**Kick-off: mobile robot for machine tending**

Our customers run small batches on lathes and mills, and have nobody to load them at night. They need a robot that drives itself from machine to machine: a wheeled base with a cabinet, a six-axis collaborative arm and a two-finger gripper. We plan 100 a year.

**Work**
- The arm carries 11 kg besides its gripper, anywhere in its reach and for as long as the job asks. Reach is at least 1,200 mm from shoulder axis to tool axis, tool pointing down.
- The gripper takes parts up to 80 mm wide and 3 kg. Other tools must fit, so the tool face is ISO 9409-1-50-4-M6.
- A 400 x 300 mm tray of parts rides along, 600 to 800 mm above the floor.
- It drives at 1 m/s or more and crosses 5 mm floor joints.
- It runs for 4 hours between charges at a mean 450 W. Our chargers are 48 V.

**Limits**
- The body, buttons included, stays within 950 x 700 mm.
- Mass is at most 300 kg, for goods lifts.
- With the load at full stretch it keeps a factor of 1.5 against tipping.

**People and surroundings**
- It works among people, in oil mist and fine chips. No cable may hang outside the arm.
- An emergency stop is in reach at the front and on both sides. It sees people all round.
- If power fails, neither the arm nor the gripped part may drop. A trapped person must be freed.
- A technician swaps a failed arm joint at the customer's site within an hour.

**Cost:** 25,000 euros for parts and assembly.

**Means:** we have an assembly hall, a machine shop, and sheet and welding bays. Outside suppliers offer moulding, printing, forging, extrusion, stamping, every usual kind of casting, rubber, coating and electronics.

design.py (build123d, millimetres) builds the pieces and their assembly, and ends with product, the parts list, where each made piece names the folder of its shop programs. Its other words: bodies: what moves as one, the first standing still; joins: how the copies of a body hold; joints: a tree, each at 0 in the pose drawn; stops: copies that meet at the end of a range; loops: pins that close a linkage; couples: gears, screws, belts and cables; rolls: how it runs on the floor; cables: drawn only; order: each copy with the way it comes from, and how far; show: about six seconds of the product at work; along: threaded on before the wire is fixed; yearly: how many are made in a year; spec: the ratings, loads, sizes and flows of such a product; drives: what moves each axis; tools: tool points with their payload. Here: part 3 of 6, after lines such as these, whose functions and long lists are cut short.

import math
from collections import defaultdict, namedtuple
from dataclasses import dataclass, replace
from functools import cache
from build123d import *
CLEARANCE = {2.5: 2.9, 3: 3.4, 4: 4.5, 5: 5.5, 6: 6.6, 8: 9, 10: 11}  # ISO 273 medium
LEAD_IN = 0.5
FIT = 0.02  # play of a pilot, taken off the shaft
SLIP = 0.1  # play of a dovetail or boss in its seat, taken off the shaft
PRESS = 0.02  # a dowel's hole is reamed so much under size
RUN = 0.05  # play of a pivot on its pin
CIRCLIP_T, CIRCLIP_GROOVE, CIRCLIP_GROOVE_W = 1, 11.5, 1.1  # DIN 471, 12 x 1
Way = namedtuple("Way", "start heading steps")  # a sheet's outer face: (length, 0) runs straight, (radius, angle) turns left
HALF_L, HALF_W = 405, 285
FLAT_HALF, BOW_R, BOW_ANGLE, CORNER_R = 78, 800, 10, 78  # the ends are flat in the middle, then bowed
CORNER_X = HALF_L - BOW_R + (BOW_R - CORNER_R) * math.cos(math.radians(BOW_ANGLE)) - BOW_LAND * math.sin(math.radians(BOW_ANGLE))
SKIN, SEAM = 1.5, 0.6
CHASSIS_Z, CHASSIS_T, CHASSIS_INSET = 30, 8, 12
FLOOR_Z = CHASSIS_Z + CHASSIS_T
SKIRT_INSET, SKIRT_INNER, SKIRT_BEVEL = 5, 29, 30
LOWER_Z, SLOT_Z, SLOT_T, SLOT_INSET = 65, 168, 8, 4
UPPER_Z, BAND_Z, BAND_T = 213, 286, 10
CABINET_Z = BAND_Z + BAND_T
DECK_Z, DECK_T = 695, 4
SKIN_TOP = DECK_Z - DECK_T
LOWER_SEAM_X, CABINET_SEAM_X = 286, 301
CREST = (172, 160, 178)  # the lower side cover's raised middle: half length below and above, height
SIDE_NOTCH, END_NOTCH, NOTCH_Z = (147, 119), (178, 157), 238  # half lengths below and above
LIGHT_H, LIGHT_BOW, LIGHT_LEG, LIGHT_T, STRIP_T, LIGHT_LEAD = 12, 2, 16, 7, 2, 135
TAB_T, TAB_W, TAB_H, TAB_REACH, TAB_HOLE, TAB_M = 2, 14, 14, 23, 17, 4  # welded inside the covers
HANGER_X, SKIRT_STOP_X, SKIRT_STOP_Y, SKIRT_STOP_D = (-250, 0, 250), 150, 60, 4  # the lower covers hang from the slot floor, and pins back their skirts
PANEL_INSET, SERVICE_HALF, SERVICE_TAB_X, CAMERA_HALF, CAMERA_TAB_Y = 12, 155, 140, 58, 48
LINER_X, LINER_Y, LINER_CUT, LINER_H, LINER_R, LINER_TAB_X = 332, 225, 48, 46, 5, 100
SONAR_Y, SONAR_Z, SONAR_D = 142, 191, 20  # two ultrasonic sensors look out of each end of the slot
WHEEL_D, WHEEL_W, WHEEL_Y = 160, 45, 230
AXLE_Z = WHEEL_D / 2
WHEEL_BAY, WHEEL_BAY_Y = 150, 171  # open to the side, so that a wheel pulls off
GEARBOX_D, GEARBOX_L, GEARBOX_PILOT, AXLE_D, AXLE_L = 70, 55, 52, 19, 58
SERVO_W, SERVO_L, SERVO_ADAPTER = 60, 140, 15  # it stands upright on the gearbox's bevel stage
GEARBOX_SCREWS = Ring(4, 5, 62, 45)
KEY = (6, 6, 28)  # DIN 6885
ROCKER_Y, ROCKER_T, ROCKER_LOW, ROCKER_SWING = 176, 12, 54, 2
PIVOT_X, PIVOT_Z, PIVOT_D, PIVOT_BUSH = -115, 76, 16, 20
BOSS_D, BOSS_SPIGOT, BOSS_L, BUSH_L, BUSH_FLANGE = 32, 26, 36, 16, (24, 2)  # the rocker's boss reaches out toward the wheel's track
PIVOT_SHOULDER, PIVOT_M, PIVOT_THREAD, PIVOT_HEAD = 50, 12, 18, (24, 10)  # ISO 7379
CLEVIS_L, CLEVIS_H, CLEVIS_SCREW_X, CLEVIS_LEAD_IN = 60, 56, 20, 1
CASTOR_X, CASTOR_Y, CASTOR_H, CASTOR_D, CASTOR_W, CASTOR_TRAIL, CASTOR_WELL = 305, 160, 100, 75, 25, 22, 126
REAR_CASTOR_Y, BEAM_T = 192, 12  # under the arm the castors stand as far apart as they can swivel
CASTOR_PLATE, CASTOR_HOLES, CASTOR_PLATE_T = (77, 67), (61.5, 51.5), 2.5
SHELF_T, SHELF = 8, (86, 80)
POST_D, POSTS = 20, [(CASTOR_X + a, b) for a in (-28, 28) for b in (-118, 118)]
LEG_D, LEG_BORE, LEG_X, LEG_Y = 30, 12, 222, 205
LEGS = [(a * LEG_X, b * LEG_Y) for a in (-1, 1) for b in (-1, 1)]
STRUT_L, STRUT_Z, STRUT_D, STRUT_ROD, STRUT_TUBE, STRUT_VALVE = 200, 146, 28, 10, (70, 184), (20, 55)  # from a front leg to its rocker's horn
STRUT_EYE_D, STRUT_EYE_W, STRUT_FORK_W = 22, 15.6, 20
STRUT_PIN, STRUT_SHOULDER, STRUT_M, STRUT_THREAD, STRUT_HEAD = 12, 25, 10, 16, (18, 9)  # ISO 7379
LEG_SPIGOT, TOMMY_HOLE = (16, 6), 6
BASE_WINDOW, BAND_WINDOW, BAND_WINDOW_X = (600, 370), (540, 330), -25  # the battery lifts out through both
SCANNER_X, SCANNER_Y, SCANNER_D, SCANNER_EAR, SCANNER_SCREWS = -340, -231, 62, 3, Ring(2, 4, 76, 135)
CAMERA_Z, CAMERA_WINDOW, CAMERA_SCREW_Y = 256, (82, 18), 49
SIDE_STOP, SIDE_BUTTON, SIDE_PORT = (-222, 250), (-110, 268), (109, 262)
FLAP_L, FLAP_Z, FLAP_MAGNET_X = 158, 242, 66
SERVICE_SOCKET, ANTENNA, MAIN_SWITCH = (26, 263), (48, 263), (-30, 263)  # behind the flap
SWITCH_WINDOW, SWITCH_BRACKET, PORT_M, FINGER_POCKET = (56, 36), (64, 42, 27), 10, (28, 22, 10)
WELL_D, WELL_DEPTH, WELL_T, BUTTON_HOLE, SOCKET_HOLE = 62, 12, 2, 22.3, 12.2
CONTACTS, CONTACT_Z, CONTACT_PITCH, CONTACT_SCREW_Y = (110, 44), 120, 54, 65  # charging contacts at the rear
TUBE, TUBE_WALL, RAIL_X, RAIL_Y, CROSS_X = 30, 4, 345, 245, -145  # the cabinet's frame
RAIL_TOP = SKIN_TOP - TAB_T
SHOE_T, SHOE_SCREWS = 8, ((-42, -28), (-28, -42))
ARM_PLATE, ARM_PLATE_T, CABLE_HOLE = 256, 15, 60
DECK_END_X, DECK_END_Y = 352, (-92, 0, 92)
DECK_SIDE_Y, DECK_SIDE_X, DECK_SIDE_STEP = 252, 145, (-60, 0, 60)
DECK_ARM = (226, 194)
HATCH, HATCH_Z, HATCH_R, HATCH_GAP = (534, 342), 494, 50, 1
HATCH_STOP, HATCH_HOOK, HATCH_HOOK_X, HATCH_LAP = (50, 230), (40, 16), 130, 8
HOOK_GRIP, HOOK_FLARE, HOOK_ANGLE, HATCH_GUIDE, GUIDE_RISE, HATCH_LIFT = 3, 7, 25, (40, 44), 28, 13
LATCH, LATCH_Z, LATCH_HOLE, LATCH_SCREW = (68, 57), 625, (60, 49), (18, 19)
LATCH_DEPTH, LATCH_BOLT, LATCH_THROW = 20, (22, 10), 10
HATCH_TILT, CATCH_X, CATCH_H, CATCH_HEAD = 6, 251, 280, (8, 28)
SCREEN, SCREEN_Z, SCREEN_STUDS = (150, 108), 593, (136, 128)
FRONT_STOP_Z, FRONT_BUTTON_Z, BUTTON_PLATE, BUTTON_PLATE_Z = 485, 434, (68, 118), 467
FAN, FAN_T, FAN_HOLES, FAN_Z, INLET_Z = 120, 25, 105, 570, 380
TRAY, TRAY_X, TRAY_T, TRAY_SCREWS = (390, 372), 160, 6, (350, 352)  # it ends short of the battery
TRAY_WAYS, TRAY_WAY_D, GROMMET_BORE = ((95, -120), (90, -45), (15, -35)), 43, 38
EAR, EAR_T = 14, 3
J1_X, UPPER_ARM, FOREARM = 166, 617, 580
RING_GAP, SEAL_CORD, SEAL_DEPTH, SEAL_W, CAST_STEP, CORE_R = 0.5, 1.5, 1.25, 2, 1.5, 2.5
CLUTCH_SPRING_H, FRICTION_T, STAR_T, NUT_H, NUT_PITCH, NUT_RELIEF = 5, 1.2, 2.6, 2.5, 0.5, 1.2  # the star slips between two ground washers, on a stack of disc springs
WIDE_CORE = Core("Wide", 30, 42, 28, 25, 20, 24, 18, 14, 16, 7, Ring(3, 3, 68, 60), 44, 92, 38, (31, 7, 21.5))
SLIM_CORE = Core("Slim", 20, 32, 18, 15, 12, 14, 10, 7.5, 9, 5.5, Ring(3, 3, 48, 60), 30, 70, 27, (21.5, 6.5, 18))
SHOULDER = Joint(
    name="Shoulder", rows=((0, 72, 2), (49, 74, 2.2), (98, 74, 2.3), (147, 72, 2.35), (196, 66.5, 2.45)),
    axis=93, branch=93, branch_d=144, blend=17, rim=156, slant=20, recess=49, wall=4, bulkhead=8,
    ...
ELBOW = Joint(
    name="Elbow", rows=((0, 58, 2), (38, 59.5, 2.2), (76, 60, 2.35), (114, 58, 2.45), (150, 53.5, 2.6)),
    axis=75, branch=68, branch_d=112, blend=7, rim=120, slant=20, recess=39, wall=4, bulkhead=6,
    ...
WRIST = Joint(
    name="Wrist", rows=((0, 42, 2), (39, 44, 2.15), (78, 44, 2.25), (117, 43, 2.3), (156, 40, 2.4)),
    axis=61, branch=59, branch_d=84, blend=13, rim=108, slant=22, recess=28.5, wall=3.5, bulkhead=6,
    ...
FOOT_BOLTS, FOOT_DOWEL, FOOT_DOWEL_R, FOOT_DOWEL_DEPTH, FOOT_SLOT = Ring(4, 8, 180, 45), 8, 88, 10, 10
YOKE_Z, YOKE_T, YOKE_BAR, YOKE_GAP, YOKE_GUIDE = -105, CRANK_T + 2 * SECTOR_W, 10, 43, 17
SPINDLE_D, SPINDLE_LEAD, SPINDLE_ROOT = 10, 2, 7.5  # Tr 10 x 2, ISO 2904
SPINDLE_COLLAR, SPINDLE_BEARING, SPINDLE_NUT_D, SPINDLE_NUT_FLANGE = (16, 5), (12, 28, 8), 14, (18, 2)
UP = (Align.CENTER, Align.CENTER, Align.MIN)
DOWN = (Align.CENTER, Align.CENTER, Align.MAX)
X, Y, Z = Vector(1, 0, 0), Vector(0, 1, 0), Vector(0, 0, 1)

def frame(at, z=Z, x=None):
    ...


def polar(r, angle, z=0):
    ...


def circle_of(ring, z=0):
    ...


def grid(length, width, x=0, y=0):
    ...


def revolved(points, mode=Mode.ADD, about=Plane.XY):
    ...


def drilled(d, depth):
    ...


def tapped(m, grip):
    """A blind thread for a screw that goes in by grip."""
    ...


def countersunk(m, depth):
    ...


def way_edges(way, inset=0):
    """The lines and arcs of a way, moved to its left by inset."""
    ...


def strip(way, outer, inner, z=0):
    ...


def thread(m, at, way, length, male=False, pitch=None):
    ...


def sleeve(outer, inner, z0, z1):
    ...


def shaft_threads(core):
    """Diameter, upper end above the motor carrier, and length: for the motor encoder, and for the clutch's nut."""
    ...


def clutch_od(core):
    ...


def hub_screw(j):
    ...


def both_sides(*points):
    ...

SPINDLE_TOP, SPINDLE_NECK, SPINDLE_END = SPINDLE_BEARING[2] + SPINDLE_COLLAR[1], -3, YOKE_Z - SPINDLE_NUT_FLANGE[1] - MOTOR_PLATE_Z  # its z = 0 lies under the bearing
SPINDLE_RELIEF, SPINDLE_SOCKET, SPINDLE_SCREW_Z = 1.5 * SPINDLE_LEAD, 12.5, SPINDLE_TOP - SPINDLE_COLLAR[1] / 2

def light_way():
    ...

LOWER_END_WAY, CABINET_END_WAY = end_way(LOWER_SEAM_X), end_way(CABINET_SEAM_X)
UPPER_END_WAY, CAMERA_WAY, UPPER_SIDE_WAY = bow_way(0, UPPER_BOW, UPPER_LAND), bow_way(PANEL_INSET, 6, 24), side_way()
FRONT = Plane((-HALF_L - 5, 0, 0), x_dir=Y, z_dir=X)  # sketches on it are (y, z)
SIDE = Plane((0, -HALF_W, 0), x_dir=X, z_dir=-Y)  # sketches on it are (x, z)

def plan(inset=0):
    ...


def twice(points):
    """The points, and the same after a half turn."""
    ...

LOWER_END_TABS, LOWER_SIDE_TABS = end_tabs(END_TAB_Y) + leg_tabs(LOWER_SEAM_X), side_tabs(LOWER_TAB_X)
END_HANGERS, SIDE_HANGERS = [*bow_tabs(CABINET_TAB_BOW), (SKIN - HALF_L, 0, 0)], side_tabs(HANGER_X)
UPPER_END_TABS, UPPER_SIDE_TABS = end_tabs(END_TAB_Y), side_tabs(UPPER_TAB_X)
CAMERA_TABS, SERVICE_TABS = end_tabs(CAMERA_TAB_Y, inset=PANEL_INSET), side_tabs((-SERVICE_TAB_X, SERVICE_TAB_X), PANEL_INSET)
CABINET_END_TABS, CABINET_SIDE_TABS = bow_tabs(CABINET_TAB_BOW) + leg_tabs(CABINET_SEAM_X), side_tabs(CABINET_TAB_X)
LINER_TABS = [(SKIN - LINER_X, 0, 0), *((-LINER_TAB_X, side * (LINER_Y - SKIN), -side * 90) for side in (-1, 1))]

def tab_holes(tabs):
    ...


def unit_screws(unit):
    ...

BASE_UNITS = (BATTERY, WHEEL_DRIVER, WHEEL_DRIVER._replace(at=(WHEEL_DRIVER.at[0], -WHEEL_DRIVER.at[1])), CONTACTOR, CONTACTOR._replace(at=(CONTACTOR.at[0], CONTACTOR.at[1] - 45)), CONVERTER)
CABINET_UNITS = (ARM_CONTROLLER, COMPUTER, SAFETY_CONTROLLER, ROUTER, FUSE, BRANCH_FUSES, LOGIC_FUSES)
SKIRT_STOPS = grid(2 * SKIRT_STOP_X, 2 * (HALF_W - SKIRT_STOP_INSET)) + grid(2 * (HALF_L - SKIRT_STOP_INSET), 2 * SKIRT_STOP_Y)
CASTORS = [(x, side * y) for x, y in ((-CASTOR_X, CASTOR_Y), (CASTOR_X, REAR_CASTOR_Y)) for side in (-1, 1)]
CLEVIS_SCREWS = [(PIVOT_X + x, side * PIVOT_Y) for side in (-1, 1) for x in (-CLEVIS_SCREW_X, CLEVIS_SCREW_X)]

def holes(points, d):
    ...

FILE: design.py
def make_chassis_plate():
    with BuildPart() as plate:
        with BuildSketch():
            add(plan(CHASSIS_INSET))
            holes(CASTORS, CASTOR_WELL)
            with Locations((0, -HALF_W), (0, HALF_W)):
                RectangleRounded(WHEEL_BAY, 2 * (HALF_W - WHEEL_BAY_Y), 6, mode=Mode.SUBTRACT)
            holes(LEGS, CLEARANCE[10])
            holes(POSTS + CLEVIS_SCREWS, CLEARANCE[8])
            holes(SKIRT_STOPS, SKIRT_STOP_D - PRESS)
            for unit in BASE_UNITS:
                holes(unit_screws(unit), unit.m)
        extrude(amount=CHASSIS_T)
    return plate.part


def make_slot_floor():
    with BuildPart() as plate:
        with BuildSketch():
            add(plan(SLOT_INSET))
            RectangleRounded(*BASE_WINDOW, 40, mode=Mode.SUBTRACT)
            holes(LEGS, LEG_SPIGOT[0])
            holes(twice(tab_holes(LINER_TABS)), TAB_M)
        extrude(amount=SLOT_T)
        with Locations(*((x, y, SLOT_T) for x, y in twice(tab_holes(END_HANGERS + SIDE_HANGERS)))):
            countersunk(TAB_M, SLOT_T)
    return plate.part


SCANNER_HOLES = twice([tuple(at.position + Vector(SCANNER_X, SCANNER_Y))[:2] for at in circle_of(SCANNER_SCREWS)])
SHOE_HOLES = [(a * (RAIL_X + x), b * (RAIL_Y + y)) for a in (-1, 1) for b in (-1, 1) for x, y in SHOE_SCREWS]


def make_band_plate():
    """The base's top; its edge is the black band."""
    with BuildPart() as plate:
        with BuildSketch():
            add(plan())
            with Locations((BAND_WINDOW_X, 0)):
                RectangleRounded(*BAND_WINDOW, 30, mode=Mode.SUBTRACT)
            holes(LEGS, CLEARANCE[10])
            holes(twice(tab_holes(UPPER_END_TABS + UPPER_SIDE_TABS + CAMERA_TABS + SERVICE_TABS)), CLEARANCE[TAB_M])
            holes(twice(tab_holes(CABINET_END_TABS + CABINET_SIDE_TABS)) + grid(*TRAY_SCREWS, TRAY_X), TAB_M)
            holes(SCANNER_HOLES, SCANNER_SCREWS.m)
            holes(SHOE_HOLES, 8)
        extrude(amount=BAND_T)
    return plate.part


def tommy_hole(d, length):
    return frame((d / 2, 0, length / 2), X)


def pillar(d, length, m, grip):
    """Tapped at both ends; a bar in its cross hole holds it against the screws"""
    with BuildPart() as part:
        revolved([(0, 0), (d, 0, LEAD_IN), (d, length, LEAD_IN), (0, length)])
        with Locations(Pos(0, 0, length), Rot(180, 0, 0)):
            tapped(m, grip)
        with Locations(tommy_hole(d, length)):
            drilled(TOMMY_HOLE, d)
    return part.part


LOWER_LEG, UPPER_LEG, POST_L = SLOT_Z - FLOOR_Z, BAND_Z - SLOT_Z - SLOT_T, CASTOR_H - FLOOR_Z
LEG_GRIP, POST_GRIP, SPIGOT_PLAY = 17, 13, 0.3


STRUT_SEAT = frame((LEG_D / 2, 0, STRUT_Z - FLOOR_Z), X)
STRUT_SINK = STRUT_SHOULDER - STRUT_EYE_W - 0.4


def make_lower_leg():
    return pillar(LEG_D, LOWER_LEG, 10, LEG_GRIP)


def make_strut_leg():
    """A front leg; the shoulder of its strut's screw seats in a reamed cross hole"""
    with BuildPart() as part:
        add(make_lower_leg())
        with Locations(STRUT_SEAT):
            drilled(STRUT_PIN + FIT, STRUT_SINK)
            drilled(STRUT_M, LEG_D)
    return part.part


def make_castor_post():
    return pillar(POST_D, POST_L, 8, POST_GRIP)


def make_upper_leg():
    """A tube on the long screw from band plate to lower leg; its spigot stands in the slot floor"""
    spigot, depth = LEG_SPIGOT[0] - SPIGOT_PLAY, LEG_SPIGOT[1]
    with BuildPart() as part:
        revolved([(LEG_BORE, -depth), (spigot, -depth, LEAD_IN), (spigot, 0), (LEG_D, 0, LEAD_IN), (LEG_D, UPPER_LEG, LEAD_IN), (LEG_BORE, UPPER_LEG, LEAD_IN)])
    return part.part


def make_castor_shelf():
    """Welded under a rocker's nose"""
    with BuildPart() as plate:
        with BuildSketch():
            RectangleRounded(*SHELF, 6)
            holes(grid(*CASTOR_HOLES), 8)
        extrude(amount=SHELF_T)
    return plate.part


def make_castor_beam():
    """Carries both rear castors"""
    with BuildPart() as plate:
        with BuildSketch():
            RectangleRounded(SHELF[0], 2 * REAR_CASTOR_Y + SHELF[1], 6)
            holes(grid(*CASTOR_HOLES, y=REAR_CASTOR_Y) + grid(*CASTOR_HOLES, y=-REAR_CASTOR_Y), 8)
            holes([(x - CASTOR_X, y) for x, y in POSTS], CLEARANCE[8])
        extrude(amount=BEAM_T)
    return plate.part


HORN_X = STRUT_L - LEG_X


def make_rocker():
    """Gives 60% of its load to the drive wheel and the rest to a front castor; the strut on its horn presses the wheel down further. Drawn flat: its y is the height"""
    nose, knee, top, ear, horn = -CASTOR_X - 20, -CASTOR_X + 50, CASTOR_H + SHELF_T, GEARBOX_D / 2 + 5, STRUT_PIN
    with BuildPart() as beam:
        with BuildSketch() as outline:
            Polygon((nose, top), (knee, top), (knee + top - ROCKER_LOW, ROCKER_LOW), (-ear - 6, ROCKER_LOW), (-ear + 10, AXLE_Z - ear), (ear, AXLE_Z - ear), (ear, AXLE_Z + ear - 16),
                    (HORN_X + horn, STRUT_Z + horn), (HORN_X - horn, STRUT_Z + horn), (HORN_X - horn, AXLE_Z + ear), (knee + 60, AXLE_Z + ear), (knee, top + 26), (nose, top + 18), align=None)
            fillet([v for v in outline.vertices() if v.X > nose + 1], 8)
            holes([(HORN_X, STRUT_Z)], STRUT_PIN + RUN)
            holes([(0, AXLE_Z)], GEARBOX_PILOT)
            holes([at.position + Y * AXLE_Z for at in circle_of(GEARBOX_SCREWS)], CLEARANCE[GEARBOX_SCREWS.m])
            holes([(PIVOT_X, PIVOT_Z)], BOSS_SPIGOT)
        extrude(amount=ROCKER_T / 2, both=True)
    return beam.part


def boss_section(bore=PIVOT_BUSH):
    spigot, mouth = BOSS_SPIGOT - SLIP, PIVOT_BUSH + 2 * LEAD_IN
    lead_in = (mouth - bore) / 2
    return [(mouth, 0), (spigot, 0, LEAD_IN), (spigot, ROCKER_T), (BOSS_D, ROCKER_T), (BOSS_D, BOSS_L, LEAD_IN), (mouth, BOSS_L), (bore, BOSS_L - lead_in), (bore, lead_in)]


def make_rocker_boss():
    """Welded into the rocker; a bush at each end takes the moment of the overhung wheel"""
    with BuildPart() as boss:
        revolved(boss_section())
    return boss.part


CLEVIS_GAP = BOSS_L + 2 * BUSH_FLANGE[1] + 0.2
CLEVIS_OUT, CLEVIS_IN = PIVOT_SHOULDER - CLEVIS_GAP / 2, PIVOT_THREAD + CLEVIS_GAP / 2  # its two sides, from the middle of the rocker's boss
CLEVIS_FLOOR = ROCKER_LOW - FLOOR_Z - CLEVIS_L / 2 * math.tan(math.radians(ROCKER_SWING))
PIVOT_SEAT = frame((0, CLEVIS_OUT, PIVOT_Z - FLOOR_Z), Y)


def make_clevis():
    """Holds a rocker's pivot; the ends of its floor limit the rocking"""
    with BuildPart() as block:
        with Locations((0, (CLEVIS_OUT - CLEVIS_IN) / 2)):
            Box(CLEVIS_L, CLEVIS_OUT + CLEVIS_IN, CLEVIS_H, align=UP)
        with Locations((0, 0, CLEVIS_FLOOR)):
            Box(CLEVIS_L, CLEVIS_GAP, CLEVIS_H, align=UP, mode=Mode.SUBTRACT)
        chamfer([e for e in block.edges().group_by(Axis.Z)[-1] if abs(abs(e.center().Y) - CLEVIS_GAP / 2) < 0.01], CLEVIS_LEAD_IN)
        with Locations(*((x, 0, CLEVIS_FLOOR) for x in (-CLEVIS_SCREW_X, CLEVIS_SCREW_X))):
            drilled(8, CLEVIS_FLOOR)
        with Locations(PIVOT_SEAT):
            drilled(PIVOT_D + FIT, CLEVIS_OUT)
            drilled(PIVOT_M, CLEVIS_OUT + CLEVIS_IN)
    return block.part


def make_shoulder_screw(d, shoulder, m, length, head):
    """ISO 7379; z = 0 is under its head."""
    tip, (head_d, top) = -shoulder - length, head
    with BuildPart() as screw:
        revolved([(0, tip), (m, tip, 0.6), (m, -shoulder), (d, -shoulder, 0.3), (d, 0), (head_d, 0), (head_d, top, 0.8), (0, top)])
        with BuildSketch(Plane.XY.offset(top)):
            RegularPolygon(d / 4, 6, major_radius=False)
        extrude(amount=-6, mode=Mode.SUBTRACT)
    return screw.part


def make_strut_rod():
    """Eye, valve solenoid and rod of a locking gas strut, along x; the eye's axis is z."""
    (low, high), end = STRUT_VALVE, STRUT_TUBE[0] + 50
    with BuildPart() as rod:
        revolved([(0, 0), (14, 0), (14, low), (STRUT_D - 2, low, 1), (STRUT_D - 2, high, 1), (STRUT_ROD, high), (STRUT_ROD, end), (0, end)], about=Plane.YZ)
        Cylinder(STRUT_EYE_D / 2, STRUT_EYE_W)
        Cylinder((STRUT_PIN + RUN) / 2, STRUT_EYE_W, mode=Mode.SUBTRACT)
    return rod.part


def make_strut_tube():
    """Its fork straddles the rocker's horn."""
    (low, high), bore = STRUT_TUBE, STRUT_ROD + RUN
    with BuildPart() as tube:
        with BuildSketch():
            SlotCenterPoint((high, 0), (STRUT_L, 0), STRUT_EYE_D - 3)
            with Locations((STRUT_L, 0)):
                Circle(STRUT_PIN)
            holes([(STRUT_L, 0)], STRUT_PIN + RUN)
        extrude(amount=STRUT_FORK_W / 2, both=True)
        Box(3 * STRUT_L, STRUT_D, ROCKER_T + 0.6, mode=Mode.SUBTRACT)
        revolved([(bore, low), (STRUT_D, low, 1.5), (STRUT_D, high, 1.5), (0, high), (0, low + 60), (bore, low + 60)], about=Plane.YZ)
    return tube.part


def make_strut_pin():
    """A headed pin with a groove for a circlip; its head lies under z = 0."""
    groove, head = STRUT_FORK_W + 0.1, STRUT_HEAD[0]
    lip = groove + CIRCLIP_GROOVE_W
    with BuildPart() as pin:
        revolved([(0, -4), (head, -4, 1), (head, 0), (STRUT_PIN, 0), (STRUT_PIN, groove), (CIRCLIP_GROOVE, groove), (CIRCLIP_GROOVE, lip), (STRUT_PIN, lip), (STRUT_PIN, lip + 3, 1), (0, lip + 3)])
    return pin.part


SERVO_FOOT = Plane((0, GEARBOX_D / 2, -GEARBOX_L - GEARBOX_D / 2), x_dir=X, z_dir=Y)


def make_wheel_drive():
    """Planetary stage, bevel stage and, along y, a servo with brake and encoder; z = 0 is the gearbox's face."""
    with BuildPart() as case:
        revolved([(AXLE_D + 6.2, 5), (GEARBOX_PILOT - FIT, 5, LEAD_IN), (GEARBOX_PILOT - FIT, 0), (GEARBOX_D, 0, 1), (GEARBOX_D, -GEARBOX_L, 1), (0, -GEARBOX_L), (0, -20), (AXLE_D + 6.2, -20)])
        with BuildSketch(Plane.XY.offset(-GEARBOX_L)):
            RectangleRounded(GEARBOX_D, GEARBOX_D, 4)
        extrude(amount=-GEARBOX_D)
        with BuildSketch(SERVO_FOOT):
            RectangleRounded(SERVO_W, SERVO_W, 8)
        extrude(amount=SERVO_ADAPTER + SERVO_L)
        with Locations(*circle_of(GEARBOX_SCREWS)):
            drilled(GEARBOX_SCREWS.m, 11)
    return case.part


HUB_Z = 19  # the wheel's hub stops on the axle's shoulder
KEY_PLANE = Plane((0, AXLE_D / 2 - 3.5, (HUB_Z + AXLE_L) / 2), x_dir=Z, z_dir=Y)


def make_wheel_axle():
    with BuildPart() as shaft:
        revolved([(0, -19.9), (AXLE_D + 6, -19.9), (AXLE_D + 6, HUB_Z), (AXLE_D, HUB_Z), (AXLE_D, AXLE_L, LEAD_IN), (6, AXLE_L), (6, AXLE_L - 16), (0, AXLE_L - 16)])
        with BuildSketch(KEY_PLANE):
            SlotOverall(KEY[2], KEY[0])
        extrude(amount=KEY[1], mode=Mode.SUBTRACT)
    return shaft.part


def make_key():
    with BuildPart() as key:
        with BuildSketch(KEY_PLANE):
            SlotOverall(KEY[2], KEY[0])
        extrude(amount=KEY[1])
    return key.part


def make_drive_wheel():
    a, b = WHEEL_Y - WHEEL_W / 2 - ROCKER_Y, WHEEL_Y + WHEEL_W / 2 - ROCKER_Y
    with BuildPart() as wheel:
        revolved([(AXLE_D, HUB_Z, LEAD_IN), (42, HUB_Z), (42, a + 16), (118, a + 16), (124, a), (WHEEL_D, a, 3), (WHEEL_D, b, 3), (124, b), (118, AXLE_L + 0.5), (AXLE_D, AXLE_L + 0.5)])
        with Locations((0, AXLE_D / 2, HUB_Z)):
            Box(KEY[0], 5.6, AXLE_L, align=UP, mode=Mode.SUBTRACT)
    return wheel.part


def make_castor_plate():
    with BuildPart() as plate:
        with BuildSketch():
            RectangleRounded(*CASTOR_PLATE, 6)
            holes(grid(*CASTOR_HOLES), 8.2)
        extrude(amount=-CASTOR_PLATE_T)
        revolved([(0, -CASTOR_PLATE_T), (36, -CASTOR_PLATE_T), (46, -6.8), (10, -6.8), (10, -14.2), (15, -14.2), (10, -16.6), (0, -16.6)])
    return plate.part


CASTOR_AXLE = Plane((-CASTOR_TRAIL, 0, CASTOR_D / 2 - CASTOR_H), x_dir=X, z_dir=Y)


def make_castor_fork():
    crown, axle = -11.5, CASTOR_D / 2 - CASTOR_H
    with BuildPart() as fork:
        with BuildSketch(Plane.XZ):
            Polygon((25, crown), (-25, crown), (-CASTOR_TRAIL - 10, axle), (-CASTOR_TRAIL - 6, axle - 10), (-CASTOR_TRAIL + 6, axle - 10), (25, crown - 9), align=None)
        extrude(amount=18.5, both=True)
        with Locations((0, 0, crown - 2.5)):
            Box(100, 32, CASTOR_H, align=DOWN, mode=Mode.SUBTRACT)
        revolved([(0, crown), (50, crown), (46, -7), (0, -7)])
        drilled(10.2, 20)
        revolved([(0, -22), (13, -22), (13, -18.5), (8, -18.5), (8, 18.5), (13, 18.5), (13, 22), (0, 22)], about=CASTOR_AXLE)
    return fork.part


def make_castor_wheel():
    half = [(8.2, 15.8), (18, 15.8), (18, 5), (50, 5), (57, CASTOR_W / 2), (CASTOR_D, CASTOR_W / 2, 3)]
    with BuildPart() as wheel:
        revolved([*half, *((p[0], -p[1], *p[2:]) for p in half[::-1])], about=CASTOR_AXLE)
    return wheel.part


SKIRT_H, SKIRT_GRIP = LOWER_Z - FLOOR_Z, 14
SKIRT_KNEE = (CHASSIS_INSET - SKIRT_INSET) / math.tan(math.radians(SKIRT_BEVEL))
SKIRT_SECTION = [(CHASSIS_INSET, 0), (SKIRT_INNER, 0), (SKIRT_INNER, SKIRT_H), (SKIRT_INSET, SKIRT_H), (SKIRT_INSET, SKIRT_KNEE)]  # inset, height


def light_pockets():
    way = light_way()
    with BuildSketch() as pockets:
        add(strip(way, -4, SKIRT_INSET + LIGHT_T + STRIP_T))
        with Locations(Pos(-CORNER_X, CORNER_R - HALF_W) * Rot(0, 0, -LIGHT_LEAD) * Pos(CORNER_R - SKIRT_INNER + 6, 0)):
            Rectangle(24, 5)  # the lamp's lead
        mirror(about=Plane.XZ)
    return pockets.sketch


def make_end_skirt():
    x, y = LOWER_END_WAY.start
    with BuildPart() as skirt:
        sweep(Face(Wire.make_polygon([(x, y - inset, z) for inset, z in SKIRT_SECTION])), Wire(way_edges(LOWER_END_WAY)))
        extrude(Pos(0, 0, SKIRT_H) * light_pockets(), LIGHT_H, dir=-Z, mode=Mode.SUBTRACT)
        with Locations(*((*at, SKIRT_H) for at in tab_holes(LOWER_END_TABS))):
            tapped(TAB_M, SKIRT_GRIP)
    return skirt.part


def make_side_skirt():
    with BuildPart() as skirt:
        with BuildSketch(Plane.YZ):
            Polygon(*((inset - HALF_W, z) for inset, z in SKIRT_SECTION), align=None)
        extrude(amount=LOWER_SEAM_X - SEAM / 2, both=True)
        with Locations(*((*at, SKIRT_H) for at in tab_holes(LOWER_SIDE_TABS))):
            tapped(TAB_M, SKIRT_GRIP)
    return skirt.part


def make_bay_filler():
    """Under the side skirt, in line with the chassis plate's edge."""
    with BuildPart() as bar:
        with BuildSketch():
            Rectangle(WHEEL_BAY - 2 * SEAM, SKIRT_INNER - CHASSIS_INSET, align=(Align.CENTER, Align.MIN))
        extrude(amount=CHASSIS_T)
    return bar.part


def short_of(way, by):
    """The way with both ends cut back."""
    (radius, angle), (leg, _) = way.steps[0], way.steps[-1]
    turn = math.degrees(by / radius)
    start = Vector(*way.start) + polar(by, way.heading)
    return Way((start.X, start.Y), way.heading + turn, [(radius, angle - turn), *way.steps[1:-1], (leg - by, 0)])


def make_light_lens():
    """The same turned over serves the other hand."""
    way = short_of(light_way(), 0.4)
    with BuildPart() as lens:
        extrude(strip(way, SKIRT_INSET - 0.5, SKIRT_INSET + LIGHT_T - 0.1), LIGHT_H / 2, both=True)
        fillet([e for e in lens.edges().filter_by(GeomType.LINE) if abs(e.length - LIGHT_T - 0.4) < 0.05], 4.5)
    return lens.part


def make_light_strip():
    with BuildPart() as lamps:
        extrude(strip(short_of(light_way(), 4), SKIRT_INSET + LIGHT_T + 0.2, SKIRT_INSET + LIGHT_T + STRIP_T), 4, both=True)
    return lamps.part


def angle_way(height, reach):
    """A bent angle: its upright leg stands on x = 0, the other lies on y = 0."""
    return Way((0, height), 270, [(height - 2 * TAB_T, 0), (2 * TAB_T, 90), (reach - 2 * TAB_T, 0)])


TAB_WAY = angle_way(TAB_H, TAB_REACH)
END_CLEAT_HOLE, SIDE_CLEAT_HOLE = HALF_L - SKIN - DECK_END_X, HALF_W - SKIN - DECK_SIDE_Y
END_CLEAT_WAY, SIDE_CLEAT_WAY = angle_way(TAB_H, END_CLEAT_HOLE + 18), angle_way(TAB_H, SIDE_CLEAT_HOLE + 18)


def angle(way, width, reach, spots, d):
    with BuildPart() as part:
        extrude(strip(way, 0, TAB_T), width / 2, both=True)
        with Locations(*(frame((reach, TAB_T, z), Y) for z in spots)):
            drilled(d, TAB_T)
    return part.part


def make_tab():
    return angle(TAB_WAY, TAB_W, TAB_HOLE, (0,), CLEARANCE[TAB_M])


def make_weld_nut():
    with BuildPart() as nut:
        with BuildSketch():
            Rectangle(7, 7)
            Circle(TAB_M / 2, mode=Mode.SUBTRACT)
        extrude(amount=3.5)
    return nut.part


def make_side_cleat():
    """Lies between rail and deck, on the deck's screws"""
    return angle(SIDE_CLEAT_WAY, 150, SIDE_CLEAT_HOLE, DECK_SIDE_STEP, CLEARANCE[5])


def make_end_cleat():
    """As narrow as the skin's flat where it is welded on"""
    with BuildPart() as part:
        add(angle(END_CLEAT_WAY, 210, END_CLEAT_HOLE, DECK_END_Y, CLEARANCE[5]))
        with Locations(*((0, 0, side * (FLAT_HALF + 20)) for side in (-1, 1))):
            Box(40, 40, 40, mode=Mode.SUBTRACT)
    return part.part


def notch(half, z0, z1, radius):
    """A trapezoid standing on z0."""
    with BuildSketch() as shape:
        Polygon((-half[0], z0), (half[0], z0), (half[1], z1), (-half[1], z1), align=None)
        fillet(shape.vertices().group_by(Axis.Y)[-1], radius)
    return shape.sketch


def make_lower_front_cover():
    with BuildPart() as cover:
        extrude(strip(LOWER_END_WAY, 0, SKIN, LOWER_Z), SLOT_Z - LOWER_Z, dir=Z)
    return cover.part


def make_lower_rear_cover():
    """Drawn at the front; it has the window for the charging contacts"""
    with BuildPart() as cover:
        add(make_lower_front_cover())
        with BuildSketch(FRONT):
            with Locations((0, CONTACT_Z)):
                RectangleRounded(*CONTACTS, 4)
                with GridLocations(2 * CONTACT_SCREW_Y, 1, 2, 1):
                    Circle(CLEARANCE[4] / 2)
        extrude(amount=20, mode=Mode.SUBTRACT)
    return cover.part


def make_lower_side_cover():
    with BuildPart() as cover:
        with BuildSketch():
            with Locations((0, LOWER_Z)):
                Rectangle(2 * LOWER_SEAM_X - SEAM, SLOT_Z - LOWER_Z, align=(Align.CENTER, Align.MIN))
            add(notch(CREST[:2], SLOT_Z, CREST[2], 4))
        extrude(amount=-SKIN)
    return cover.part


def make_upper_end_cover():
    with BuildPart() as cover:
        extrude(strip(UPPER_END_WAY, 0, SKIN, UPPER_Z), BAND_Z - UPPER_Z, dir=Z)
        with BuildSketch(FRONT):
            add(notch(END_NOTCH, UPPER_Z, NOTCH_Z, 14))
            with Locations((0, CAMERA_Z)):
                RectangleRounded(*CAMERA_WINDOW, 8)
        extrude(amount=30, mode=Mode.SUBTRACT)
    return cover.part


def make_upper_side_cover():
    with BuildPart() as cover:
        extrude(strip(UPPER_SIDE_WAY, 0, SKIN, UPPER_Z), BAND_Z - UPPER_Z, dir=Z)
        with BuildSketch(SIDE):
            add(notch(SIDE_NOTCH, UPPER_Z, NOTCH_Z, 8))
            with Locations((0, FLAP_Z)):
                Rectangle(FLAP_L, BAND_Z - FLAP_Z - 3, align=(Align.CENTER, Align.MIN))
            for at, d in ((SIDE_STOP, WELL_D), (SIDE_BUTTON, BUTTON_HOLE), (SIDE_PORT, PORT_M + 0.2)):
                with Locations(at):
                    Circle(d / 2)
        extrude(amount=-SKIN, mode=Mode.SUBTRACT)
    return cover.part


def make_camera_panel():
    """Shows black in the end cover's notch and carries the depth camera."""
    with BuildPart() as panel:
        extrude(strip(CAMERA_WAY, 0, SKIN, UPPER_Z), BAND_Z - UPPER_Z, dir=Z)
        with BuildSketch(FRONT):
            with Locations(*((side * (CAMERA_HALF + 100), NOTCH_Z + 60) for side in (-1, 1))):
                RectangleRounded(200, 100, 4)
            with Locations((0, CAMERA_Z)):
                RectangleRounded(CAMERA_WINDOW[0] + 3, CAMERA_WINDOW[1] + 3, 4)
                with GridLocations(2 * CAMERA_SCREW_Y, 1, 2, 1):
                    Circle(CLEARANCE[3] / 2)
        extrude(amount=40, mode=Mode.SUBTRACT)
    return panel.part


def make_service_panel():
    """Shows black in the side cover's notch and carries a switch, a socket and an antenna behind the plastic flap."""
    with BuildPart() as panel:
        with BuildSketch():
            with Locations((0, UPPER_Z)):
                Rectangle(2 * SERVICE_HALF, BAND_Z - UPPER_Z, align=(Align.CENTER, Align.MIN))
            holes([SIDE_BUTTON], 30)
            holes([SIDE_PORT], PORT_M + 4)
            holes([SERVICE_SOCKET, ANTENNA], SOCKET_HOLE)
            with Locations(MAIN_SWITCH):
                RectangleRounded(*SWITCH_WINDOW, 4, mode=Mode.SUBTRACT)
        extrude(amount=-SKIN)
    return panel.part


BRACKET_SIDE, BRACKET_BEND = (SWITCH_BRACKET[2] - 2 * TAB_T, 0), (2 * TAB_T, 90)
BRACKET_WAY = Way((-SWITCH_BRACKET[0] / 2, 0), 270, [BRACKET_SIDE, BRACKET_BEND, (SWITCH_BRACKET[0] - 4 * TAB_T, 0), BRACKET_BEND, BRACKET_SIDE])
SWITCH_SET_BACK = SKIN + SWITCH_BRACKET[2] - TAB_T


def make_switch_bracket():
    """Welded behind the service panel's window, so that a switch's handle has room under the flap"""
    with BuildPart() as part:
        extrude(strip(BRACKET_WAY, 0, TAB_T), SWITCH_BRACKET[1] / 2, both=True)
        with Locations(frame((0, TAB_T - SWITCH_BRACKET[2], 0), Y)):
            drilled(BUTTON_HOLE, TAB_T)
    return part.part


FLAP_MID = (FLAP_Z + BAND_Z - 3) / 2
FLAP_MAGNET = (6, 3)


def make_service_flap():
    """Two magnets hold it to the service panel; a fingertip hooks behind the lip of the hollow at its top."""
    height = BAND_Z - FLAP_Z - 3 - 2 * SEAM
    with BuildPart() as flap:
        with BuildSketch():
            RectangleRounded(FLAP_L - 2 * SEAM, height, 1)
        extrude(amount=-4.5)
        width, reach, depth = FINGER_POCKET
        with Locations((0, height / 2, -3)):
            Box(width + 4, reach + 2, depth - 1.5, align=(Align.CENTER, Align.MAX, Align.MAX))
        with Locations((0, height / 2, -2.5)):
            Box(width, reach, depth - 2.5, align=(Align.CENTER, Align.MAX, Align.MAX), mode=Mode.SUBTRACT)
        with BuildSketch():
            add(Rot(0, 0, 180) * notch((30, 21), -height / 2, 14 - height / 2, 3))
        extrude(amount=-3, mode=Mode.SUBTRACT)
        with GridLocations(2 * FLAP_MAGNET_X, 1, 2, 1):
            Cylinder(5, PANEL_INSET, align=DOWN)
        with Locations(*(frame((x, 0, -PANEL_INSET), -Z) for x in (-FLAP_MAGNET_X, FLAP_MAGNET_X))):
            drilled(FLAP_MAGNET[0] + 0.1, FLAP_MAGNET[1])
    return flap.part


LINER_TURN = LINER_R * math.tan(math.radians(22.5))
LINER_FACET = [(LINER_R, 45), (LINER_CUT * math.sqrt(2) - 2 * LINER_TURN, 0), (LINER_R, 45)]
LINER_SIDE = (LINER_X - LINER_CUT - LINER_TURN - SEAM / 2, 0)
LINER_WAY = Way((-SEAM / 2, LINER_Y), 180, [LINER_SIDE, *LINER_FACET, (2 * (LINER_Y - LINER_CUT - LINER_TURN), 0), *LINER_FACET, LINER_SIDE])
SONARS = [frame((-LINER_X, side * SONAR_Y, SONAR_Z - SLOT_Z - SLOT_T), -X) for side in (-1, 1)]


def make_slot_liner():
    with BuildPart() as liner:
        extrude(strip(LINER_WAY, 0, SKIN), LINER_H, dir=Z)
        with Locations(*SONARS):
            drilled(SOCKET_HOLE, SKIN)
    return liner.part


def make_sonar():
    """Its face lies a little back in a bevelled bezel."""
    with BuildPart() as body:
        revolved([(0, -16), (12, -16), (12, 0), (SONAR_D, 0), (SONAR_D, 2, 0.5), (SONAR_D - 2, 2), (SONAR_D - 5, 0.8), (0, 0.8)])
    return body.part


STOP_WELL = [(BUTTON_HOLE, -WELL_DEPTH), (WELL_D, -WELL_DEPTH), (WELL_D, -SKIN), (WELL_D + 2 * WELL_T, -SKIN), (WELL_D + 2 * WELL_T, -WELL_DEPTH - WELL_T, LEAD_IN), (BUTTON_HOLE, -WELL_DEPTH - WELL_T)]


def make_stop_well():
    """Welded behind a skin; z = 0 is the skin's outside."""
    with BuildPart() as well:
        revolved(STOP_WELL)
    return well.part


LEGEND_T, BUTTON_PLATE_T = 1, 1


def make_stop_button():
    """Collar, threaded barrel and contact blocks; z = 0 is the face that it seats on."""
    with BuildPart() as body:
        revolved([(0, -16), (22, -16), (22, 0), (29.5, 0), (29.5, 11, 1), (0, 11)])
        with Locations((0, 0, -16)):
            Box(15, 15, 28, align=DOWN)
    return body.part


def make_stop_head():
    with BuildPart() as head:
        revolved([(0, 11), (25, 11), (25, 24), (40, 26), (40, 35, 1.5), (24, 38), (0, 39)])
    return head.part


def make_push_button():
    with BuildPart() as body:
        revolved([(0, -30), (19, -30), (19, -16), (22, -16), (22, 0), (25, 0), (25, 2.2, 0.8), (0, 2.2)])
    return body.part


def make_service_socket():
    with BuildPart() as body:
        revolved([(0, -16), (12, -16), (12, 0), (16, 0), (16, 3), (13, 3), (13, 6), (9, 6), (9, -2), (0, -2)])
    return body.part


def make_port_socket():
    """Its mouth stands in the cover's face, and an M8 plug screws in from outside."""
    with BuildPart() as body:
        revolved([(0, -16), (PORT_M, -16), (PORT_M, 0), (PORT_M + 2, 0), (PORT_M + 2, 0.8, 0.3), (8, 0.8), (8, -6), (0, -6)])
    return body.part


def make_antenna():
    with BuildPart() as puck:
        revolved([(0, -16), (12, -16), (12, 0), (24, 0), (24, 6.5, 1.5), (0, 6.5)])
    return puck.part


ISOLATOR = (40, 46)  # its body behind the panel


def make_main_switch():
    """Goes in from behind, with its nut in front; its wing takes a padlock. z = 0 is the bracket's face."""
    d, back = ISOLATOR[0], -TAB_T - ISOLATOR[1]
    with BuildPart() as body:
        revolved([(0, back), (d, back, 2), (d, -TAB_T), (22, -TAB_T), (22, 5, 0.4), (0, 5)])
        with Locations((0, 0, 5)):
            Box(7, 19, 21, align=UP)
        with Locations(frame((3.5, 0, 19), X)):
            drilled(7, 7)
    return body.part


def make_brake_release_switch():
    with BuildPart() as body:
        revolved([(0, -40), (21, -40), (21, -14), (22, -14), (22, 0), (29, 0), (29, 2), (0, 2)])
        with Locations((0, 0, 2)):
            Box(6, 24, 20, align=UP)
    return body.part


def make_scanner():
    """Hangs head down from the band plate at z = 0, on two ears that are reached from below."""
    head = UPPER_Z + 2 - BAND_Z
    with BuildPart() as case:
        revolved([(0, 0), (SCANNER_D, 0), (SCANNER_D, head, 2), (51, head), (44, SLOT_Z + SLOT_T + 1 - BAND_Z, 2), (0, SLOT_Z + SLOT_T + 1 - BAND_Z)])
        with BuildSketch():
            SlotCenterToCenter(SCANNER_SCREWS.pcd, 12, rotation=SCANNER_SCREWS.start)
            holes(circle_of(SCANNER_SCREWS), CLEARANCE[SCANNER_SCREWS.m])
        extrude(amount=-SCANNER_EAR)
    return case.part


def make_depth_camera():
    """z = 0 lies on the back of its panel."""
    with BuildPart() as case:
        Box(2 * CAMERA_SCREW_Y + 10, 24, 25, align=DOWN)
        with BuildSketch():
            RectangleRounded(CAMERA_WINDOW[0] + 2, CAMERA_WINDOW[1] + 2, 4)
        extrude(amount=PANEL_INSET - 2)
        with GridLocations(2 * CAMERA_SCREW_Y, 1, 2, 1):
            drilled(3, 6)
    return case.part


def make_charging_block():
    """z = 0 lies on the inside of the rear cover."""
    with BuildPart() as block:
        Box(2 * CONTACT_SCREW_Y + 14, CONTACTS[1] + 10, 12, align=DOWN)
        with BuildSketch():
            RectangleRounded(CONTACTS[0] - 1, CONTACTS[1] - 1, 4)
        extrude(amount=SKIN)
        with GridLocations(2 * CONTACT_SCREW_Y, 1, 2, 1):
            drilled(4, 10)
    return block.part


def make_charging_contact():
    with BuildPart() as pad:
        Box(38, 32, 2, align=UP)
    return pad.part

def make_unit(unit):
    length, width, height = unit.size
    with BuildPart() as case:
        with BuildSketch():
            RectangleRounded(length, width, 4)
        extrude(amount=height)
        Box(length + 2 * EAR, unit.spread + 20 if unit.spread else width - 10, EAR_T, align=UP)
        with Locations(*((x - unit.at[0], y - unit.at[1], EAR_T) for x, y in unit_screws(unit))):
            drilled(CLEARANCE[unit.m], EAR_T)
    return case.part


# ---------------------------------------------------------------- cabinet

UPRIGHT_L = RAIL_TOP - TUBE - CABINET_Z - SHOE_T
SIDE_RAIL_L, CROSS_RAIL_L, TUBE_R = 2 * RAIL_X + TUBE, 2 * RAIL_Y - TUBE, 6
DECK_SIDE_SPOTS = [side * DECK_SIDE_X + step for side in (-1, 1) for step in DECK_SIDE_STEP]


def square_tube(length, spots=(), aside=0):
    """Along x; tapped from above for the deck's screws."""
    with BuildPart() as tube:
        with BuildSketch(Plane.YZ):
            RectangleRounded(TUBE, TUBE, TUBE_R)
            RectangleRounded(TUBE - 2 * TUBE_WALL, TUBE - 2 * TUBE_WALL, TUBE_R - TUBE_WALL, mode=Mode.SUBTRACT)
        extrude(amount=length / 2, both=True)
        if spots:
            with Locations(*((x, aside, TUBE / 2) for x in spots)):
                drilled(4, TUBE_WALL)
    return tube.part


def make_upright():
    return square_tube(UPRIGHT_L)


def make_side_rail():
    return square_tube(SIDE_RAIL_L, DECK_SIDE_SPOTS, DECK_SIDE_Y - RAIL_Y)


def make_end_rail():
    return square_tube(CROSS_RAIL_L, DECK_END_Y, DECK_END_X - RAIL_X)


def make_cross_rail():
    return square_tube(CROSS_RAIL_L)


def make_shoe():
    """The foot of an upright, symmetrical about its diagonal"""
    with BuildPart() as plate:
        with BuildSketch() as outline:
            Polygon((20, 12), (12, 20), (-20, 20), (-56, -20), (-56, -36), (-36, -56), (-20, -56), (20, -20), align=None)
            fillet(outline.vertices(), 4)
            holes(SHOE_SCREWS, CLEARANCE[8])
        extrude(amount=SHOE_T)
    return plate.part


FOOT_DOWELS = [(-FOOT_DOWEL_R, 0), (FOOT_DOWEL_R, 0)]


def make_arm_plate():
    """Welded between the side rails"""
    with BuildPart() as plate:
        with BuildSketch():
            Rectangle(ARM_PLATE, CROSS_RAIL_L)
            holes([(0, 0)], CABLE_HOLE)
            holes([at.position for at in circle_of(FOOT_BOLTS)], FOOT_BOLTS.m)
            holes(FOOT_DOWELS, FOOT_DOWEL - PRESS)
            holes(grid(*DECK_ARM), 4)
        extrude(amount=ARM_PLATE_T)
    return plate.part


DECK_SCREWS = twice([(DECK_END_X, y) for y in DECK_END_Y] + [(x, DECK_SIDE_Y) for x in DECK_SIDE_SPOTS]) + grid(*DECK_ARM, J1_X)


def make_deck():
    with BuildPart() as plate:
        with BuildSketch():
            add(plan())
            holes([(J1_X, 0)], CABLE_HOLE)
            holes([at.position + X * J1_X for at in circle_of(FOOT_BOLTS)] + [(J1_X + x, y) for x, y in FOOT_DOWELS], CLEARANCE[FOOT_BOLTS.m])
        extrude(amount=DECK_T)
        with Locations(*((x, y, DECK_T) for x, y in DECK_SCREWS)):
            countersunk(4, DECK_T)
    return plate.part


def make_equipment_tray():
    with BuildPart() as plate:
        with BuildSketch():
            with Locations((TRAY_X, 0)):
                RectangleRounded(*TRAY, 10)
            holes(grid(*TRAY_SCREWS, TRAY_X), CLEARANCE[TAB_M])
            holes(TRAY_WAYS, TRAY_WAY_D)
            for unit in CABINET_UNITS:
                holes(unit_screws(unit), unit.m)
        extrude(amount=TRAY_T)
    return plate.part


def make_grommet():
    lip = TRAY_WAY_D + 4
    with BuildPart() as ring:
        revolved([(GROMMET_BORE, -2, 0.8), (lip, -2, 0.8), (lip, 0), (TRAY_WAY_D, 0), (TRAY_WAY_D, TRAY_T), (lip, TRAY_T), (lip, TRAY_T + 2, 0.8), (GROMMET_BORE, TRAY_T + 2, 0.8)])
    return ring.part


def make_front_skin():
    with BuildPart() as skin:
        extrude(strip(CABINET_END_WAY, 0, SKIN, CABINET_Z), SKIN_TOP - CABINET_Z, dir=Z)
        with BuildSketch(FRONT):
            with Locations((0, SCREEN_Z)):
                Rectangle(*SCREEN)
            for z, d in ((FRONT_STOP_Z, WELL_D), (FRONT_BUTTON_Z, BUTTON_HOLE)):
                with Locations((0, z)):
                    Circle(d / 2)
        extrude(amount=20, mode=Mode.SUBTRACT)
    return skin.part


def make_rear_skin():
    """Drawn at the front."""
    with BuildPart() as skin:
        extrude(strip(CABINET_END_WAY, 0, SKIN, CABINET_Z), SKIN_TOP - CABINET_Z, dir=Z)
        with BuildSketch(FRONT):
            with Locations((0, FAN_Z), (0, INLET_Z)):
                with GridLocations(1, 12, 1, 8):
                    SlotOverall(92, 7)
            with Locations(*grid(FAN_HOLES, FAN_HOLES, y=FAN_Z)):
                Circle(CLEARANCE[4] / 2)
        extrude(amount=20, mode=Mode.SUBTRACT)
    return skin.part


def make_side_panel():
    with BuildPart() as panel:
        with BuildSketch():
            with Locations((0, CABINET_Z)):
                Rectangle(2 * CABINET_SEAM_X - SEAM, SKIN_TOP - CABINET_Z, align=(Align.CENTER, Align.MIN))
            with Locations((0, HATCH_Z)):
                RectangleRounded(*HATCH, HATCH_R, mode=Mode.SUBTRACT)
        extrude(amount=-SKIN)
    return panel.part


SILL = HATCH_Z - HATCH[1] / 2


def make_hatch():
    """It stands on the sill on two feet, each backed by a hook."""
    with BuildPart() as panel:
        with BuildSketch():
            with Locations((-HATCH_HOOK_X, SILL), (HATCH_HOOK_X, SILL)):
                Rectangle(HATCH_HOOK[0], 2 * HATCH_GAP, align=(Align.CENTER, Align.MIN))
            with Locations((0, HATCH_Z)):
                RectangleRounded(HATCH[0] - 2 * HATCH_GAP, HATCH[1] - 2 * HATCH_GAP, HATCH_R - HATCH_GAP)
            with Locations((0, LATCH_Z)):
                RectangleRounded(*LATCH_HOLE, 3, mode=Mode.SUBTRACT)
        extrude(amount=-SKIN)
    return panel.part


def flat_strip(size):
    with BuildPart() as part:
        with BuildSketch():
            RectangleRounded(*size, 3)
        extrude(amount=-SKIN)
    return part.part


def make_hatch_stop():
    """Backs the hatch and the end skin's edge"""
    return flat_strip(HATCH_STOP)


HOOK_WAY = Way((0, HATCH_HOOK[1]), 270, [(HATCH_HOOK[1] + HOOK_GRIP, 0), (2 * SKIN, HOOK_ANGLE), (HOOK_FLARE, 0)])


def make_hatch_hook():
    """Its flared tail finds the sill, which lies at y = 0"""
    with BuildPart() as part:
        extrude(strip(HOOK_WAY, 0, SKIN), HATCH_HOOK[0] / 2, both=True)
    return part.part


def make_hatch_guide():
    """Stands on the sill beside a hook, and backs the hatch however high it is lifted to go on"""
    return flat_strip(HATCH_GUIDE)


CATCH_STEM = (CATCH_H * polar(1, HATCH_TILT).Y + 2 * SKIN) / polar(1, HATCH_TILT).X - SKIN
CATCH_WAY = angle_way(TAB_H, CATCH_STEM + CATCH_HEAD[0])


def make_hatch_catch():
    """Its head meets the back of a hatch stop when the hatch is tilted out, and clears the stop's top when the hatch is lifted"""
    with BuildPart() as part:
        extrude(strip(CATCH_WAY, 0, TAB_T), CATCH_HEAD[1] / 2, both=True)
        with Locations(*((0, 0, side * (TAB_W / 2 + 20)) for side in (-1, 1))):
            Box(2 * CATCH_STEM, 40, 40, mode=Mode.SUBTRACT)
    return part.part


LATCH_SPOTS = [Pos(x, y, -LATCH_DEPTH) for x, y in both_sides(LATCH_SCREW)]
BOLT_HEEL, BOLT_TIP = LATCH_HOLE[1] / 2 + 0.5, HATCH_Z + HATCH[1] / 2 + HATCH_LAP - LATCH_Z


def bolt_way():
    with Locations((0, BOLT_HEEL - LATCH_THROW, 0.1 - SKIN)):
        Box(LATCH_BOLT[0] + 0.2, BOLT_TIP, LATCH_BOLT[1] + 0.2, align=(Align.CENTER, Align.MIN, Align.MAX), mode=Mode.SUBTRACT)


def make_latch():
    """A flush cup; z = 0 is the hatch's outside."""
    with BuildPart() as cup:
        with BuildSketch():
            RectangleRounded(*LATCH, 8)
        extrude(amount=2.5)
        with BuildSketch():
            RectangleRounded(LATCH_HOLE[0] - 0.2, LATCH_HOLE[1] - 0.2, 3)
        extrude(amount=-LATCH_DEPTH)
        with BuildSketch(Plane.XY.offset(2.5)):
            with Locations((0, -4)):
                RectangleRounded(52, 36, 2)
        extrude(amount=-18, mode=Mode.SUBTRACT)
        with Locations((0, 2, 1)):
            Box(52, 12, 4, align=(Align.CENTER, Align.MIN, Align.MAX))
        bolt_way()
        with Locations(*LATCH_SPOTS):
            Cylinder(2, 9, align=UP, mode=Mode.SUBTRACT)
    return cup.part


def make_latch_clamp():
    """Behind the hatch; it guides the bolt."""
    with BuildPart() as back:
        with Locations((0, 0, -SKIN)):
            Box(LATCH[0] + 4, LATCH[1] + 2, LATCH_DEPTH + 2 - SKIN, align=DOWN)
            Box(LATCH_BOLT[0] + 6, BOLT_TIP - LATCH_THROW, LATCH_BOLT[1] + 3, align=(Align.CENTER, Align.MIN, Align.MAX))
            Box(*LATCH_HOLE, LATCH_DEPTH - SKIN, align=DOWN, mode=Mode.SUBTRACT)
        bolt_way()
        with Locations(*LATCH_SPOTS):
            drilled(CLEARANCE[4], 2)
    return back.part


def make_latch_bolt():
    """Sprung up behind the panel; the paddle draws it down, and so does its bevel when the hatch is pushed shut."""
    (width, thick), bevel = LATCH_BOLT, LATCH_BOLT[1] - 1
    with BuildPart() as bolt:
        with BuildSketch(Plane.YZ):
            Polygon((BOLT_HEEL, -SKIN), (BOLT_HEEL, -SKIN - thick), (BOLT_TIP - bevel, -SKIN - thick), (BOLT_TIP, -SKIN - 1), (BOLT_TIP, -SKIN), align=None)
        extrude(amount=width / 2, both=True)
    return bolt.part


SCREEN_FLANGE = 10


def make_screen():
    """z = 0 lies on the skin's inside; the glass stands back in a black surround."""
    with BuildPart() as case:
        with BuildSketch():
            RectangleRounded(2 * FLAT_HALF, SCREEN_STUDS[1] + 12, 4)
            holes(grid(*SCREEN_STUDS), 5.6)
        extrude(amount=-SCREEN_FLANGE)
        with Locations((0, 0, -1)):
            Box(SCREEN[0] + 24, SCREEN[1] + 8, 32, align=DOWN)
        Box(*SCREEN, 9, align=DOWN, mode=Mode.SUBTRACT)
    return case.part


def make_screen_glass():
    with BuildPart() as glass:
        with Locations((0, 0, -9)):
            Box(*SCREEN, 1, align=UP)
    return glass.part


def make_weld_stud():
    with BuildPart() as stud:
        revolved([(0, 0), (5.5, 0), (5.5, 0.8), (4, 0.8), (4, 16, 0.4), (0, 16)])
    return stud.part


def make_button_plate():
    with BuildPart() as plate:
        with BuildSketch():
            with Locations((0, BUTTON_PLATE_Z)):
                SlotOverall(BUTTON_PLATE[1], BUTTON_PLATE[0], rotation=90)
            holes([(0, FRONT_STOP_Z)], WELL_D)
            holes([(0, FRONT_BUTTON_Z)], BUTTON_HOLE)
        extrude(amount=BUTTON_PLATE_T)
    return plate.part


def make_fan():
    with BuildPart() as fan:
        with BuildSketch():
            RectangleRounded(FAN, FAN, 6)
            Circle(FAN / 2 - 2, mode=Mode.SUBTRACT)
            Circle(22)
            with PolarLocations(40, 7):
                Rectangle(44, 3, rotation=20)
            holes(grid(FAN_HOLES, FAN_HOLES), CLEARANCE[4])
        extrude(amount=-FAN_T)
        for d in (58, 73, 88, 103):
            add(sleeve(d + 2, d - 2, -FAN_T, 2 - FAN_T))
    return fan.part


# ---------------------------------------------------------------- the pieces

RED, BLACK, BLUE, DARK = "#f01818 paint", "#1b1b1d paint", "#3f74dc anodised aluminium", "#1b1b1d anodised aluminium"
BARE, STEEL, ZINC = "aluminium", "bright steel", "zinc steel"
CAST, ALLOY, SHEET_ALLOY, PLATE, SHEET = "aluminium A356", "aluminium 6061-T6", "aluminium 5052-H32", "mild steel S235", "steel DC01"
SIZES, CORES = (SHOULDER, ELBOW, WRIST), (WIDE_CORE, SLIM_CORE)
pieces = {}


def made(material, finish, *names, **more):
    for name in names:
        pieces[name] = {"folder": name.lower().replace(" ", "_"), "material": material, "finish": finish, **more}


def bought(name, what, material=None, finish=None, grams=None, threads=None, **more):
    entry = {"bought": what, "material": material, "finish": finish, "grams": grams, "threads": threads, **more}
    pieces[name] = {key: value for key, value in entry.items() if value is not None}


def tapped_holes(spots, m, depth, way=-Z):
    return [thread(m, at.position, way, depth) for at in spots]


def each(owners, *names):
    return [f"{owner.name} {name}" for owner in owners for name in names]


made(CAST, BLACK, "Foot", "Base housing", *each(SIZES, "housing"), "Forearm housing", "Elbow piece", "Upper arm", "Forearm")  # the foundry delivers them aged to T6
made("PA12", RED, *each(SIZES, "cap"), "Tool cap", "Service flap")
made("PA12", BLACK, "Elbow piece cap")
made("ABS", RED, *each(SIZES, "cap plate"))
made("ABS", BLACK, "Elbow piece cap plate", folder="elbow_cap_plate")
made("foam", "black foam", *each(SIZES, "cap gasket"), "Elbow piece gasket")  # closed-cell CR, which bears oil mist
made(SHEET_ALLOY, BLUE, "Base seam ring", *each(SIZES, "seam ring"), flexible=True)
made(SHEET_ALLOY, DARK, "Black seam ring", folder="wrist_seam_ring", flexible=True)
made(SHEET_ALLOY, DARK, "Tool seam ring", flexible=True)
made(ALLOY, BLUE, "Arm seam ring")
made(ALLOY, DARK, "Fingertip")
made(ALLOY, "polished aluminium", "Tool flange")
made(ALLOY, BARE, "Root flange", *each(SIZES, "bearing plate", "motor carrier"), "Motor plate")
made("steel C45", STEEL, *each(SIZES, "output flange", "cup seat", "retainer", "rotor shaft"), *each(CORES, "clutch nut"))
made("steel C45", STEEL, "Lead screw", threads=[thread(SPINDLE_D, Z * SPINDLE_END, Z, SPINDLE_NECK - SPINDLE_RELIEF - SPINDLE_END, True, SPINDLE_LEAD)])
made("phosphor bronze", "bronze", "Lead nut", threads=[thread(SPINDLE_D, Z * YOKE_BAR, -Z, YOKE_BAR + SPINDLE_NUT_FLANGE[1], pitch=SPINDLE_LEAD)])
made("alloy steel 42CrMo4", STEEL, "Crank gear", "Rack yoke")
made("structural steel S355", STEEL, *each(SIZES, "clamp ring", "output tube"), "Bearing cover")
made("stainless steel 430", "ground steel", *each(CORES, "brake star"))  # it runs dry, so it can't be oiled against rust
made(SHEET_ALLOY, BARE, *each(CORES, "tail plate"))
made("FR4", "green board", *each(CORES, "driver board"))
made(ALLOY, RED, "Coupling", "Front shell", "Rear shell", "Crank", "Finger link")
made(ALLOY, BLACK, "Finger")
made("phosphor bronze", "bronze", *each(CORES, "friction washer"))
made("rubber NBR", "black rubber", "Finger pad")
made(PLATE, BLACK, "Chassis plate", "Slot floor", "Band plate", "Equipment tray", "Rocker", "Rocker boss", "Castor shelf", "Castor beam", "Upright", "Side rail", "End rail", "Cross rail", "Shoe", "Arm plate")
made(PLATE, "blackened steel", "Clevis", "Castor post", "Lower leg", "Strut leg", "Upper leg")
made(SHEET_ALLOY, BLACK, "Deck", "Button plate")
made("ABS", "#1b1b1d plastic", "End skirt", "Side skirt", "Bay filler")
made("resin", "white plastic", "Light lens")
made(SHEET, RED, "Lower front cover", "Lower rear cover", "Lower side cover", "Upper end cover", "Upper side cover", "Front skin", "Rear skin", "Side panel", "Hatch")
made(SHEET, RED, "Tab", "Side cleat", "End cleat", "Hatch stop", "Hatch hook", "Hatch guide", "Hatch catch")
made(SHEET, BLACK, "Camera panel", "Service panel", "Switch bracket", "Slot liner")
made(SHEET, BLACK, "Black tab", folder="tab")
made(PLATE, RED, "Stop well")

for j in SIZES:
    gear, motor, roller = j.gear, j.motor, j.roller
    pieces[f"{j.name} rotor shaft"]["threads"] = [thread(d, Z * (j.carrier_top + top), -Z, length, True, NUT_PITCH) for d, top, length in shaft_threads(j.core)]
    pieces[f"{j.core.name} clutch nut"]["threads"] = [thread(j.core.end, (0, 0, 0), Z, NUT_H, pitch=NUT_PITCH)]
    what = f"strain wave reducer, high-torque cup component set {gear.size}, 100 to 1, {j.duty[1]} N m repeated peak, hollow wave generator, boss drilled for M{gear.cup_screws.m}"
    bought(f"{j.name} circular spline", what, "cast iron", "grey steel", gear.grams[0])
    bought(f"{j.name} flexspline", what, "alloy steel", STEEL, gear.grams[1])
    bought(f"{j.name} wave generator", what, "bearing steel", STEEL, gear.grams[2], [thread(3, hub_screw(j), -X, 5)])
    what = f"frameless servo motor {motor.od} x {motor.stack}, 48 V, {motor.rating}"
    bought(f"{j.name} stator", what, "electrical steel", "grey steel", motor.grams[0])
    bought(f"{j.name} winding", what, "copper", "copper", motor.grams[1])
    bought(f"{j.name} rotor", what, "steel with NdFeB magnets", "nickel", motor.grams[2])
    what = f"crossed roller bearing {roller.bore} x {roller.od} x {roller.w}, greased, with a lip seal on each side"
    bought(f"{j.name} output bearing outer ring", what, "bearing steel", "ground steel", roller.grams[0])
    bought(f"{j.name} output bearing inner ring", what, "bearing steel", "ground steel", roller.grams[1])
    bought(f"{j.name} seal", f"ORING {j.output.neck}x{SEAL_CORD}", "rubber NBR")
    what = f"disc springs {clutch_od(j.core):g} x {j.core.end + 0.4:g} x {j.clutch.t}, {j.clutch.discs} in series, {j.clutch.free} high, {j.clutch.newtons} N at {CLUTCH_SPRING_H} mm working height"
    bought(f"{j.name} clutch spring", what, "spring steel", STEEL, round(j.clutch.discs * j.clutch.t * j.core.end / 9, 1), flexible=True)
